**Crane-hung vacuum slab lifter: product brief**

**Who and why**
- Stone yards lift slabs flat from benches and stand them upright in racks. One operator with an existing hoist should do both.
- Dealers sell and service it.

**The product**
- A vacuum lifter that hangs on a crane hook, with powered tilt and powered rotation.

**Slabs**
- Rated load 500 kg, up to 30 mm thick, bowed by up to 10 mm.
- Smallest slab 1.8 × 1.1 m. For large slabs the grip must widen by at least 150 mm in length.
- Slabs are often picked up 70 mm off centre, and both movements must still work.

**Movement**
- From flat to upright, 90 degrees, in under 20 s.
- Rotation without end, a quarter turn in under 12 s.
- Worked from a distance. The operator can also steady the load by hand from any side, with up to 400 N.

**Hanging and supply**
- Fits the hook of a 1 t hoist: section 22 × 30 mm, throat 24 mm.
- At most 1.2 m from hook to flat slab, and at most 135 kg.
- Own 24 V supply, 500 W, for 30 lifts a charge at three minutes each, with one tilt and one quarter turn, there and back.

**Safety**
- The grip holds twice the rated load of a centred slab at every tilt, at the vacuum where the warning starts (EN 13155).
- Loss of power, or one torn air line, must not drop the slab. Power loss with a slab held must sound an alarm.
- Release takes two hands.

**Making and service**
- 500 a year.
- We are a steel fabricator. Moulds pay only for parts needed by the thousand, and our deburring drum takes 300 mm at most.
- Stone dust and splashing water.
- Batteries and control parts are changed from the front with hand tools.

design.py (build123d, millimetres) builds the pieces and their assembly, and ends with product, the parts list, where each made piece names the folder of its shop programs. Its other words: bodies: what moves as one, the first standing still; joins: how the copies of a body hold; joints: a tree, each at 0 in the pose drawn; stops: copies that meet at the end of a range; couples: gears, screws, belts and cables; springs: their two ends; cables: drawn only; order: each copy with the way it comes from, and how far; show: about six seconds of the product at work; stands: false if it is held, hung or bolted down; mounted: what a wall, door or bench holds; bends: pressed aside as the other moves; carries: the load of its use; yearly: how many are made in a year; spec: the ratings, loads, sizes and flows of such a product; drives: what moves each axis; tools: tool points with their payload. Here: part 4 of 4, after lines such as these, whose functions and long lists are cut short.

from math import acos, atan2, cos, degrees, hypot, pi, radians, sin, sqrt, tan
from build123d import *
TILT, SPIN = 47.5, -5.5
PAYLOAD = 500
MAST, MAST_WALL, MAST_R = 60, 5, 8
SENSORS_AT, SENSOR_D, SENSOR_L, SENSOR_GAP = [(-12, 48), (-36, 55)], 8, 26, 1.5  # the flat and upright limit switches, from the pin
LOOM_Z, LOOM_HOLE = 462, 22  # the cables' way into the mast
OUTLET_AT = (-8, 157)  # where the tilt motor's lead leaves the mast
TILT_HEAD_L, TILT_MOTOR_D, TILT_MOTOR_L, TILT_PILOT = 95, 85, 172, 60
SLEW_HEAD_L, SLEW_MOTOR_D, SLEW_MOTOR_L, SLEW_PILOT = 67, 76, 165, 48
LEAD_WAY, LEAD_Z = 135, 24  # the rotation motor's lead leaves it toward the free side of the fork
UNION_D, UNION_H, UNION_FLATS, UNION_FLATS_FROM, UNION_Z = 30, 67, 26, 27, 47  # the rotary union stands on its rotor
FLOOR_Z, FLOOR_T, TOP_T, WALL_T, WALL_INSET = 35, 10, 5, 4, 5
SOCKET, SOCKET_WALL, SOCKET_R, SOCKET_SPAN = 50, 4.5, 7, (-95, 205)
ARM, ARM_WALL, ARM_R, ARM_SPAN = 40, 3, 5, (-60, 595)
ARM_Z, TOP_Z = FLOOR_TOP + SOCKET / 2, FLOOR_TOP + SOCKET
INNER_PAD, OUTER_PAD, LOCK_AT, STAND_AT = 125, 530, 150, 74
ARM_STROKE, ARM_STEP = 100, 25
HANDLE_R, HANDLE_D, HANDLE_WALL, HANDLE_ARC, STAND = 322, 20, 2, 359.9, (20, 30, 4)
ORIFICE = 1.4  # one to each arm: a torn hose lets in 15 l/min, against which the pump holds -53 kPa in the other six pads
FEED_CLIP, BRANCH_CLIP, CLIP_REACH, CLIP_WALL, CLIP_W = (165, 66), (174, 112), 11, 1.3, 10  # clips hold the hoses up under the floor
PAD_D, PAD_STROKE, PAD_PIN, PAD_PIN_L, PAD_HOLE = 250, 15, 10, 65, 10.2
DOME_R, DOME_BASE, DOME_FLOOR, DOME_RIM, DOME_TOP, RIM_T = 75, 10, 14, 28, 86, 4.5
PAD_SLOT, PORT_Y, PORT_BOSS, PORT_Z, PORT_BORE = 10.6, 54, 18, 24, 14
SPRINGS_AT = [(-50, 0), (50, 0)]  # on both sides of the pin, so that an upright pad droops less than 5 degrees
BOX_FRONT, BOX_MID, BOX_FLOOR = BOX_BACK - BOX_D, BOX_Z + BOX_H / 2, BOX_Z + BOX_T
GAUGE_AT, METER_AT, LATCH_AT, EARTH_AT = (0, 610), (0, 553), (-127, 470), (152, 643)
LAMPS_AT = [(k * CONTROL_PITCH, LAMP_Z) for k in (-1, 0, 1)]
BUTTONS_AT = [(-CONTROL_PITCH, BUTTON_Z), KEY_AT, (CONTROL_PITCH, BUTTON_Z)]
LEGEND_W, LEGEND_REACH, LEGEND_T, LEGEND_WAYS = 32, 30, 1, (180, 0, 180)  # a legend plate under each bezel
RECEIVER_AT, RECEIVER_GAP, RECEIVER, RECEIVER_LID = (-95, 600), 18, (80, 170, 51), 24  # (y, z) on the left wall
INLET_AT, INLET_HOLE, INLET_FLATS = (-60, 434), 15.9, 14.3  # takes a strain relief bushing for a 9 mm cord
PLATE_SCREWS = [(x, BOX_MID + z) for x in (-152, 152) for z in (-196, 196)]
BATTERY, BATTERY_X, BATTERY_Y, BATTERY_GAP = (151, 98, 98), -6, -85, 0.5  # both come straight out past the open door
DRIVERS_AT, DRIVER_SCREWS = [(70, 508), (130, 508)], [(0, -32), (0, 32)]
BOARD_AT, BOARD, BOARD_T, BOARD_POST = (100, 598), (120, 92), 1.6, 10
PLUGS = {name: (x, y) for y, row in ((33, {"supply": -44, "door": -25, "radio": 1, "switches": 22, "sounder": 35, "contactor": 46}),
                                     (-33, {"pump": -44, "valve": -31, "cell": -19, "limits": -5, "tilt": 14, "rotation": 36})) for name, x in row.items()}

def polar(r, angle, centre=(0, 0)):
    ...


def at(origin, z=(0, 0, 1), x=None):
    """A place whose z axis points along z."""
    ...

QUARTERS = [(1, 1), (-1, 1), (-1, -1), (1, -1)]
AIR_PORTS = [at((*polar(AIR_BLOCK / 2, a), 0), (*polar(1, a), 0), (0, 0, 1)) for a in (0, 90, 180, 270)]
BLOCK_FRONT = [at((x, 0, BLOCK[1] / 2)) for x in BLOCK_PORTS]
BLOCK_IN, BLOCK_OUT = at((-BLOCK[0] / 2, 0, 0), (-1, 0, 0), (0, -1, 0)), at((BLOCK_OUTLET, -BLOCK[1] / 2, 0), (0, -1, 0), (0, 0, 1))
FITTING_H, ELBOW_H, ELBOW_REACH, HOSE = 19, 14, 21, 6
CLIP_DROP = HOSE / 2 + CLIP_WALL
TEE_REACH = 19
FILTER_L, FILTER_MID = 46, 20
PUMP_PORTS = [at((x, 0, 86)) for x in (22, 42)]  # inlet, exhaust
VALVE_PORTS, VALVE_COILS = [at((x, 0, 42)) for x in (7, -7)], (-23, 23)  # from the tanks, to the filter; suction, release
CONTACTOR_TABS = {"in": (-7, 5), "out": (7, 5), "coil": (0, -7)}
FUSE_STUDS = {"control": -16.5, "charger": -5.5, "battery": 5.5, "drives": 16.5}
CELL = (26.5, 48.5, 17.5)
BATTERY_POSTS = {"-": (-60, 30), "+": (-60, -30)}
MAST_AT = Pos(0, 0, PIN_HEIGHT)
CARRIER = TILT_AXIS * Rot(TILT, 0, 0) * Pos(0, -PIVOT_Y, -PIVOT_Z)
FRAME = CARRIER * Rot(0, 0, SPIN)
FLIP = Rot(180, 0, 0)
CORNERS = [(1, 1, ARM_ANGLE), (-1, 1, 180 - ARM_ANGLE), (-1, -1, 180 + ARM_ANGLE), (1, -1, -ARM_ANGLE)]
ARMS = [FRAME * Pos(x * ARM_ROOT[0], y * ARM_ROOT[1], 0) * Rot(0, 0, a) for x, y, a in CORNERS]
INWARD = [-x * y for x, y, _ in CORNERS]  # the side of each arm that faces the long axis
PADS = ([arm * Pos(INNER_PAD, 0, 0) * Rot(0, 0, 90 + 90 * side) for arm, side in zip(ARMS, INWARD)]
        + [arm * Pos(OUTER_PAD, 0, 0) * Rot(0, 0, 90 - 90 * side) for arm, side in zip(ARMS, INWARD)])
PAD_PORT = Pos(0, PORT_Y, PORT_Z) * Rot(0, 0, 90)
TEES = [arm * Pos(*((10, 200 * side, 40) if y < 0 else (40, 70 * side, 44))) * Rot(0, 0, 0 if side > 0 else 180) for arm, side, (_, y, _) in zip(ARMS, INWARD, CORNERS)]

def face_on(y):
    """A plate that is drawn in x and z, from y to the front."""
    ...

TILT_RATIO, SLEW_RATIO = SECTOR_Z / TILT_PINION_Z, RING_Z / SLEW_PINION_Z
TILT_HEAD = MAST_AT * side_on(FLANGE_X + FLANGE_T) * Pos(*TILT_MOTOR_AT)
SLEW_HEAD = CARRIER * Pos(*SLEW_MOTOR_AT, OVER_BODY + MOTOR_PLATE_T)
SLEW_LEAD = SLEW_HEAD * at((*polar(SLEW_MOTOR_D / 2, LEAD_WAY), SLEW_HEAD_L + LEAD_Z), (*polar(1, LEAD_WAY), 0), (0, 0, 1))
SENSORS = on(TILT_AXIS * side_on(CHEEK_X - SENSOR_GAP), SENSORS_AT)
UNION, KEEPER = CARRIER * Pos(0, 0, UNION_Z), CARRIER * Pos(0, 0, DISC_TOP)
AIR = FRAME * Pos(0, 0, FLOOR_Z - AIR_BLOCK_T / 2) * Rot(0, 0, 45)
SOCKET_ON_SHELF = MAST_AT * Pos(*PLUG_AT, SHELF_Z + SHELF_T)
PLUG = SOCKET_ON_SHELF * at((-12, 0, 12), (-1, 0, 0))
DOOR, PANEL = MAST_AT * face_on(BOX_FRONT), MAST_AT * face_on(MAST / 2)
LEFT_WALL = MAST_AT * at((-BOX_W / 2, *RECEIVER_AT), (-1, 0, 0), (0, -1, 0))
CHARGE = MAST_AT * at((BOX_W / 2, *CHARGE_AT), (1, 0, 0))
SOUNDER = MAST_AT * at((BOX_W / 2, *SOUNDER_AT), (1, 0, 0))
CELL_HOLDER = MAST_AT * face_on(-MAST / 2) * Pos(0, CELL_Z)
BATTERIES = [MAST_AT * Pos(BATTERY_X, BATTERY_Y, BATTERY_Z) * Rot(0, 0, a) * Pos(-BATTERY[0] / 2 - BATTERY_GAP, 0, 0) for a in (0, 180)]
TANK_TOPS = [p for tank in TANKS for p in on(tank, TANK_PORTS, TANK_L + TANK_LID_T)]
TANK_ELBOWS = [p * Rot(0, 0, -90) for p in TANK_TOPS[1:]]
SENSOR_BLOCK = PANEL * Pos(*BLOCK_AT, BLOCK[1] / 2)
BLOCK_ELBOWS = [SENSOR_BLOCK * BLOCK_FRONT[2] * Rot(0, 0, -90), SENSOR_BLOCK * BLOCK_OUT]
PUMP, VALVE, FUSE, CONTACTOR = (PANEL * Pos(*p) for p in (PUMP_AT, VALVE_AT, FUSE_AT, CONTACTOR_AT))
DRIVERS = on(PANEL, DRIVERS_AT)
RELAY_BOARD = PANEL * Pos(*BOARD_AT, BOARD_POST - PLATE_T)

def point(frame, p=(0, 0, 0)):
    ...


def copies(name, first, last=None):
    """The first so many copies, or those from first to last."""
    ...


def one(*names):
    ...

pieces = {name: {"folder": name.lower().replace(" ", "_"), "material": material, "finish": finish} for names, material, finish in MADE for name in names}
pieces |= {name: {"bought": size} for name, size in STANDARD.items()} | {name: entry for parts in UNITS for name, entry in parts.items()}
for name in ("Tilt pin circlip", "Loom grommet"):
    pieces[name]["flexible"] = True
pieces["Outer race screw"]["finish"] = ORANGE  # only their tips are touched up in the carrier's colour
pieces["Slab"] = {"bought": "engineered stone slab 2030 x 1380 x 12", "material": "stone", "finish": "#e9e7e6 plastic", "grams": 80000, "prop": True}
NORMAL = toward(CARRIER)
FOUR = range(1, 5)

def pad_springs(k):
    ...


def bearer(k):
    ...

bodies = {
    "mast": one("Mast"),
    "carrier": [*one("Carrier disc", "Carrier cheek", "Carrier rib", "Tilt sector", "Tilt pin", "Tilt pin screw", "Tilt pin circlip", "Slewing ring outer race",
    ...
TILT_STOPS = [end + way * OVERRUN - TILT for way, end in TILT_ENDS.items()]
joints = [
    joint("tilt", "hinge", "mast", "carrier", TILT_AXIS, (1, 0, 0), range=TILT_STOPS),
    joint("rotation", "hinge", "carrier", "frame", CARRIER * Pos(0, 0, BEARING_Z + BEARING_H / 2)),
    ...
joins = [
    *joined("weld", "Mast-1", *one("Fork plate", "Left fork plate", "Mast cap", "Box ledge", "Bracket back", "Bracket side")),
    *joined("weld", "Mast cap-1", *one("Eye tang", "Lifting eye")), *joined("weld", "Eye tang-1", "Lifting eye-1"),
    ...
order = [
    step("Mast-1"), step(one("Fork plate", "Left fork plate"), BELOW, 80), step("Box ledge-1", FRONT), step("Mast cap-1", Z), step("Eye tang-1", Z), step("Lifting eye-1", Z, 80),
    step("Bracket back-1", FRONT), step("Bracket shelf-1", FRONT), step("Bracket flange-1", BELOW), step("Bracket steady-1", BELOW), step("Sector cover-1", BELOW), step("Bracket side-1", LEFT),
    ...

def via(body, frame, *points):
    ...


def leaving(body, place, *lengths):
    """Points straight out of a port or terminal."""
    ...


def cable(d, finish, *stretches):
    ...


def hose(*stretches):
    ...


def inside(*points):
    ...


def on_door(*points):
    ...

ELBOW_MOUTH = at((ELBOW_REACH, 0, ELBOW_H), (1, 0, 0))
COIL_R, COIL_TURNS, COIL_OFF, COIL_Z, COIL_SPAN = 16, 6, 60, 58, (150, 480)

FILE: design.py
def arm_hoses(k):
    """From the air block to the tee, and from there to the inner pad and, coiled, to the outer pad."""
    arm, side, tee, lower = ARMS[k - 1], INWARD[k - 1], TEES[k - 1], CORNERS[k - 1][1] < 0
    near = lambda body, *points: via(body, arm, *[(s, side * off, z) for s, off, z in points])
    mouth = lambda angle, *lengths: leaving("frame", tee * at((*polar(TEE_REACH, angle), 0), (*polar(1, angle), 0), (0, 0, 1)), *lengths)
    inner, outer = (180, 0) if side > 0 else (0, 180)
    coil = []
    for n in range(4 * COIL_TURNS + 1):
        share = n / (4 * COIL_TURNS)
        off, z = polar(COIL_R, 90 * n)
        coil += near("frame" if share < 0.5 else f"arm {k}", (COIL_SPAN[0] + share * (COIL_SPAN[1] - COIL_SPAN[0]), COIL_OFF + 40 * (1 - share) + off, COIL_Z + z))
    flat = lambda *points: via("frame", FRAME, *[(QUARTERS[k - 1][0] * x, QUARTERS[k - 1][1] * y, z) for x, y, z in points])
    clipped = FLOOR_Z - CLIP_DROP
    feed = flat((100, 66, 29), *[(FEED_CLIP[0] + s, FEED_CLIP[1], clipped) for s in (-25, 0, 22)], *([(215, 40, 32), (224, -8, 37)] if lower else [(204, 86, 36)]))
    lead = [(75, 180, 48), (110, 140, 58)] if lower else [(110, 95, 55)]
    branch = flat(*([(266, -76, 42), (228, -72, 48), (206, -20, 50), (203, 42, 42), (192, 78, 30)] if lower else [(258, 52, 44), (222, 42, 48), (200, 52, 42), (189, 80, 30)]),
                  *[(BRANCH_CLIP[0], BRANCH_CLIP[1] + s, clipped) for s in (-14, 0, 30)], (176, 200, 34))
    curls = [(25, -75, 50), (70, -112, 58)] if lower else [(18 + 4 * n, *polar(COIL_R, -90 * n, (-88, 68))) for n in range(1, 11)]
    return [hose(leaving("frame", AIR * AIR_PORTS[k - 1], FITTING_H - 5, FITTING_H + 35), feed, mouth(inner, 15, -5)),
            hose(mouth(outer, -5, 15), near("frame", *lead), coil, near(f"pad {k + 4}", (OUTER_PAD - 25, 112, 48)), leaving(f"pad {k + 4}", PADS[k + 3] * PAD_PORT * ELBOW_MOUTH, 18, -5)),
            hose(mouth(90, -5, 15), branch, near("frame", *curls), leaving(f"pad {k}", PADS[k - 1] * PAD_PORT * ELBOW_MOUTH, 25, -5))]


def on_board(x, y):
    return leaving("mast", RELAY_BOARD * Pos(x, y), BOARD_T + 8, 35)


def post(k, x, y):
    return leaving("mast", DRIVERS[k] * Pos(x, y), 38, 54)


def tab(name):
    return leaving("mast", CONTACTOR * Pos(*CONTACTOR_TABS[name]), 34, 50)


def battery_post(k, pole):
    return leaving("mast", BATTERIES[k] * Pos(*BATTERY_POSTS[pole]), BATTERY[2] - 3, BATTERY[2] + 14)


def fuse_stud(name):
    return leaving("mast", FUSE * Pos(FUSE_STUDS[name], 6), 27, 45)


def charge_pin(x):
    return leaving("mast", CHARGE * Pos(x, 0) * FLIP, 15, 24)


def behind(p, deep, *lengths):
    return leaving("door", DOOR * Pos(*p, -deep) * FLIP, *lengths)


def into_mast(way, y, z):
    """Through a grommet, and round the bend down the inside of the mast."""
    return inside((way * 48, y, LOOM_Z + z), (way * 27, y, LOOM_Z + z), (way * 6, y, LOOM_Z + z - 22))


BUTTON_ENDS, LAMP_ENDS = [(p, 46 - LEGEND_T) for p in BUTTONS_AT], [(p, 42) for p in LAMPS_AT]  # each with the depth of its terminals
RED_WIRE, BLUE_WIRE, LEAD = "red plastic", "blue plastic", "black rubber"
# Rails: 24 V from two 12 V 15 Ah batteries in series, on 4 mm2 wire to the fuse block, whose battery plug is the isolator.
#   Drives, 30 A fuse, then the line contactor and two drivers. Each ramps in 0.5 s, shorts its armature at rest, and trips after 1 s at its limit:
#           tilt motor 11 A, limited to 17 A (1500 N m), from driver 1 by the four-pole motor plug;
#           rotation motor 7 A, limited to 10.5 A (600 N m), from driver 2 through the fork. Each lead is 2 x 1.5 + 2 x 0.5 mm2.
#   Brakes, 0.5 A each, on the thin pair: each has its own relay on the board, which is fed from the stop chain and pulled in only
#           while its driver reports running. No brake coil is joined to a motor or to the drives' rail.
#   Control, 10 A fuse, on 1.5 mm2; on the relay board the pump (2 A) has a 4 A fuse of its own, and all else (1.7 A) one of 3 A.
#   Charging socket, 5 A fuse.
#   Alarm cell, 9 V: it feeds the sounder (20 mA) whenever the 24 V fails while suction is on.
#   Inputs: door buttons and key switch by the door loom; two vacuum switches; two limit switches, each in series with its command
#           to driver 1, and closed only while it sees the sector, so that a lost switch stops the tilt.
#   Suction: the green button or the radio sets the valve and a latching relay, and both stay set without power.
#           The pump then runs from -73 to -78 kPa, and red lamp and sounder warn above -70 kPa.
#   Release takes two hands, at the door: the key held left feeds the red button. The radio has no release.
#   Stop chain: the key, turned right, and the receiver's stop relay feed the line contactor and the brake relays;
#           when either opens, the motors lose their supply and the brakes close, while pump and alarm go on.
#   Tilt and rotation are held to run from the receiver's hand transmitter, and only one runs at a time: on the relay board
#           each driver's running output blocks the other's command, and the tilt goes first if both are called at once
cables = [
    *[h for k in FOUR for h in arm_hoses(k)],
    hose(leaving("mast", PUMP * PUMP_PORTS[0], -5, 12), inside((-105, -80, 510), (-132, -45, 485)), leaving("mast", TANK_TOPS[0], 38, 25)),
    hose(leaving("mast", TANK_ELBOWS[0] * ELBOW_MOUTH, -5, 12), inside((-40, -58, 460), (40, -58, 460)), leaving("mast", TANK_ELBOWS[1] * ELBOW_MOUTH, 12, -5)),
    hose(leaving("mast", TANK_ELBOWS[2] * ELBOW_MOUTH, -5, 12), inside((110, -70, 480), (30, -72, 540), (-60, -60, 584)), leaving("mast", VALVE * VALVE_PORTS[0], 20, -5)),

    hose(leaving("mast", VALVE * VALVE_PORTS[1], -5, 14), inside((-135, -42, 592), (-170, -28, 612), (-182, 0, 634)), leaving("mast", SENSOR_BLOCK * BLOCK_IN, FILTER_L + 10, FILTER_L - 5)),
    hose(leaving("mast", BLOCK_ELBOWS[0] * ELBOW_MOUTH, -5, 12), inside((-30, -50, 585), (60, -60, 575), (140, -70, 590)), on_door((120, -85, 625), (30, -70, 615)), behind(GAUGE_AT, 38, 12, -5)),
    hose(leaving("mast", BLOCK_ELBOWS[1] * ELBOW_MOUTH, -5, 20), inside((-48, -62, 580), (-42, -70, 500), (-62, -30, 484), (-62, -2, 473)), into_mast(-1, 4.5, 0), inside((-7, 0, 200), (-7, -6, 90), (-8, -14, 52), (-6, -37, 12)),
         via("carrier", CARRIER, (-4, -6, 186)), leaving("carrier", UNION, UNION_H + FITTING_H + 12, UNION_H + FITTING_H - 5)),
    cable(5, RED_WIRE, battery_post(0, "+"), inside((-120, -113, 398), (0, -113, 396), (104, -113, 398)), battery_post(1, "-")[::-1]),
    cable(5, RED_WIRE, battery_post(1, "+"), inside((160, -56, 430), (174, -60, 520), (168, -52, 640), (110, -48, 672)), fuse_stud("battery")[::-1]),
    cable(5, RED_WIRE, fuse_stud("drives"), inside((104, -32, 667)), tab("in")[::-1]),
    cable(5, RED_WIRE, tab("out"), inside((136, -38, 640), (90, -44, 585), (60, -42, 545)), post(0, -14, 15)[::-1]),
    cable(5, BLUE_WIRE, battery_post(0, "-"), inside((-140, -56, 430), (-105, -72, 474), (-20, -82, 490), (70, -50, 520)), post(0, 14, 15)[::-1]),
    *[cable(5, colour, post(0, x, 15), inside((100 + x, -40 - x / 3, 523)), post(1, x, 15)[::-1]) for colour, x in ((RED_WIRE, -14), (BLUE_WIRE, 14))],
    cable(3, RED_WIRE, fuse_stud("control"), inside((52, -28, 650)), on_board(PLUGS["supply"][0] - 2, PLUGS["supply"][1])[::-1]),
    cable(3, BLUE_WIRE, post(0, 14, 15), inside((74, -38, 590)), on_board(PLUGS["supply"][0] + 2, PLUGS["supply"][1])[::-1]),
    cable(3, RED_WIRE, charge_pin(-3), inside((166, -22, 490), (174, -22, 640), (140, -34, 684), (80, -32, 680)), fuse_stud("charger")[::-1]),
    cable(3, BLUE_WIRE, charge_pin(3), inside((160, -40, 475)), post(1, 14, 15)[::-1]),
    cable(4, LEAD, on_board(*PLUGS["contactor"]), inside((140, -30, 643)), tab("coil")[::-1]),
    cable(3, LEAD, on_board(*PLUGS["cell"]), inside((50, -36, 530), (22, -44, 492)), leaving("mast", CELL_HOLDER * at((10, CELL[1] / 2 + 3, 10), (0, 1, 0)), 8, 0)),
    cable(3, LEAD, on_board(*PLUGS["sounder"]), inside((150, -56, 590), (150, -72, 470), (146, -72, 406)), leaving("mast", SOUNDER * FLIP, 32, 20)),
    cable(8, LEAD, post(0, 0, -15), inside((40, -52, 484), (-35, -54, 484), (-52, -34, 474), (-56, -14, 465)), into_mast(-1, -4, 0), inside((-14, 8, 380), (-15, 10, 205), (-10, 0, 166)),
          leaving("mast", MAST_AT * face_on(-MAST / 2) * Pos(*OUTLET_AT), -7, 12), inside((-14, -62, 157), (-11, -80, 156)), leaving("mast", PLUG, 38, 32)),
    *[cable(size, LEAD, leaving("mast", SOCKET_ON_SHELF * at((12, y, 12), (1, 0, 0)), -1, 20), inside(*way), leaving("mast", TILT_HEAD * at((TILT_MOTOR_D / 2, 0, TILT_HEAD_L + along), (1, 0, 0)), 10, -1))
      for size, y, way, along in ((7, -2, [(125, -66, 152), (165, -28, 135), (185, -20, 102)], 20),  # to the motor
                                  (4, 4, [(122, -58, 152), (158, -32, 148), (200, -26, 120), (290, -28, 100)], TILT_MOTOR_L - 12))],  # to the brake
    # The rotation motor's lead hangs in a loop beside the fork: it is long enough for the upright stop, and bends on 30 or more at the flat one
    cable(8, LEAD, post(1, 0, -15), inside((100, -32, 480), (70, 2, 474)), into_mast(1, 4, 3)[:2], inside((6, 13, 443), (11, 15, 390), (11, -7, 200), (7, -11, 105), (1, -19.5, 70), (-12, -32, 50), (-43, -43, 28)),
          via("carrier", CARRIER, (-69, -5, 227), (-76, -28, 216), (-67, -52, 208)), leaving("carrier", SLEW_LEAD, 28, 12, -1)),
    cable(4, LEAD, via("carrier", SLEW_HEAD, *[(*polar(SLEW_MOTOR_D / 2 + off, a), SLEW_HEAD_L + z) for off, a, z in (  # its thin pair goes on to the brake
        (10, LEAD_WAY - 4, LEAD_Z), (4, 95, LEAD_Z + 1), (4, 55, 30), (3, 24, 55), (3, 24, 100), (4, 24, SLEW_MOTOR_L - 26), (4, 24, SLEW_MOTOR_L - 16), (-1, 24, SLEW_MOTOR_L - 10))])),
    *[cable(3, LEAD, on_board(*PLUGS["limits"]), inside((80, -34, 548), (40, -34, 500), (52, 2.5 * way, 462)), into_mast(1, 2.5 * way, -4)[1:], inside((0, y, 220), (-1, y, 85)),
            leaving("mast", sensor * FLIP, SENSOR_L + 6, SENSOR_L)) for way, y, sensor in zip((1, -1), (12, 0), SENSORS)],
    *[cable(6, LEAD, on_board(*PLUGS[name]), inside((driver_x + 10, -36, 540)), leaving("mast", driver, 54, 36))  # commands, running signal and brake
      for name, driver, (driver_x, _) in zip(("tilt", "rotation"), DRIVERS, DRIVERS_AT)],
    cable(5, LEAD, on_board(*PLUGS["pump"]), inside((30, -45, 560), (-100, -66, 560), (-176, -30, 540)), leaving("mast", PUMP * at((-62, 0, 34), (-1, 0, 0)), 10, 0)),
    *[cable(4, LEAD, on_board(*PLUGS["valve"]), inside((25, -42, 572), (-30, -44, 574 + x / 4)), leaving("mast", VALVE * Pos(x, -6), 55, 38)) for x in VALVE_COILS],
    *[cable(4, LEAD, on_board(*PLUGS["switches"]), inside((60, -48, 650 + 5 * k), (-40, -62, 655 + 5 * k)), leaving("mast", SENSOR_BLOCK * BLOCK_FRONT[k] * Rot(0, 0, 30) * Pos(4, 0), 54, 40)) for k in (0, 1)],
    cable(9, LEAD, leaving("mast", LEFT_WALL * at((0, -RECEIVER[1] / 2, RECEIVER_GAP + RECEIVER[2] / 2), (0, -1, 0)), 9, 28), inside((-226, -72, 450), *[(x, *INLET_AT) for x in (-208, -196, -180, -170)], (-148, -72, 452), (-144, -88, 510), (-146, -88, 580), (-152, -76, 640), (-108, -70, 670), (70, -50, 668)),
          on_board(*PLUGS["radio"])[::-1]),
    cable(8, LEAD, on_board(*PLUGS["door"]), inside((135, -55, 625), (160, -80, 560), (140, -94, 485)), on_door((128, -96, 462), (108, -76, 445)), behind(*BUTTON_ENDS[2], 12, 0)),
    cable(3, "green plastic", behind(EARTH_AT, 10, 0, 20), inside((140, -60, 690)), leaving("mast", PANEL * Pos(*PLATE_SCREWS[-1]), 25, 3)),  # bonds the door to the box
    cable(3, LEAD, behind(*BUTTON_ENDS[0], 0, 10), on_door((-104, -94, 466), (-106, -100, 550), (-112, -88, 616)), behind(*BUTTON_ENDS[1], 10, 0)),  # up to the key
    *[cable(3, LEAD, behind(a, da, 0, 10), on_door(((a[0] + b[0]) / 2, BOX_FRONT + max(da, db) + 16, (a[1] + b[1]) / 2 + 4)), behind(b, db, 10, 0))
      for (a, da), (b, db) in [BUTTON_ENDS[::2], *zip(LAMP_ENDS, LAMP_ENDS[1:]), (BUTTON_ENDS[2], LAMP_ENDS[2]), (LAMP_ENDS[1], (METER_AT, 18))]]]

product = {
    "name": "Vacuum slab lifter, 500 kg, powered tilt and rotation",
    "yearly": 500,
    "pieces": pieces, "bodies": bodies, "joins": joins, "joints": joints,
    "stops": [*[{"joint": "tilt", "at": end, "between": [stop, "Fork plate-1"]} for end, stop in zip(TILT_STOPS, copies("Tilt stop", 2))],
              *[{"joint": f"extension {k}", "at": end, "between": [f"Extension-{k}", f"Pad pin-{k}"]} for k in FOUR for end in (0, ARM_STROKE)],
              *[{"joint": f"pad mount {k}", "at": end, "between": [f"Pad housing-{k}", f"Pad pin-{k}"]} for k in range(1, 9) for end in (0, PAD_STROKE)],
              {"joint": "door", "at": 0, "between": one("Door", "Door buffer")}],
    "couples": [{"follows": "tilt pinion", "drive": "tilt", "ratio": -TILT_RATIO, "between": one("Tilt pinion", "Tilt sector")},
                {"follows": "rotation pinion", "drive": "rotation", "ratio": SLEW_RATIO, "between": one("Rotation pinion", "Ring gear")}],
    "springs": [{"copy": spring, "from": [f"pad {k}", point(pad, (*p, DOME_FLOOR))], "to": [bearer(k), point(pad, (*p, ARM_Z - (SOCKET if k < 5 else ARM) / 2))]}
                for k, pad in enumerate(PADS, 1) for spring, p in zip(pad_springs(k), SPRINGS_AT)],
    "bends": [one("Door seal", "Door")],
    "drives": [{"joint": "tilt", "by": one("Tilt gearhead", "Tilt output shaft"), "rated": 990, "peak": 1500, "speed": 6.5, "brake": True},
               {"joint": "rotation", "by": one("Rotation gearhead", "Rotation output shaft"), "rated": 400, "peak": 600, "speed": 10, "brake": True}],
    "tools": [{"on": "Body floor-1", "at": point(FRAME), "payload_kg": PAYLOAD}],
    "carries": [{"on": copies("Pad housing", 8), "newtons": round(9.81 * PAYLOAD)}],
    "cables": cables, "order": order,
    "show": [{"light": True, "seconds": 0.3}, {"move": {"rotation": -SPIN}, "seconds": 0.4}, {"move": {"tilt": 90 - TILT}, "seconds": 1}, {"move": {"tilt": -TILT}, "seconds": 1.8},
             {"move": {"rotation": 180}, "seconds": 2.2}, {"move": {"tilt": 0}, "seconds": 1}],
    "stands": False, "mounted": ["Lifting eye-1"],  # it swings on a crane's hook, and leans up to 11 degrees under an upright slab
    "spec": {"grams": 120000,
             "volts": 24, "watts": 500,
             "loads": [{"on": "Ring handle-1", "newtons": 400, "way": NORMAL, "at": point(FRAME, (0, -HANDLE_R, TOP_Z + STAND[2] + HANDLE_D / 2))}],
             "flows": [{"of": "air", "bar": 0.8, "bore": clear, "in": point(a, (0, 0, -1)), "out": point(b, (0, 0, -1)), **valve} for a, b, clear, valve in (
                 (PADS[0] * Pos(0, PORT_Y, DOME_BASE), PADS[0] * PAD_PORT * ELBOW_MOUTH, 4, {"open": {"shut-off 1": 0}, "shut": {"shut-off 1": 90}}),
                 (AIR * AIR_PORTS[0] * Pos(0, 0, FITTING_H), UNION * Pos(0, 0, UNION_H + FITTING_H), ORIFICE, {}),
                 (BLOCK_ELBOWS[1] * ELBOW_MOUTH, SENSOR_BLOCK * BLOCK_IN * Pos(0, 0, FILTER_L), 4, {}))]}}
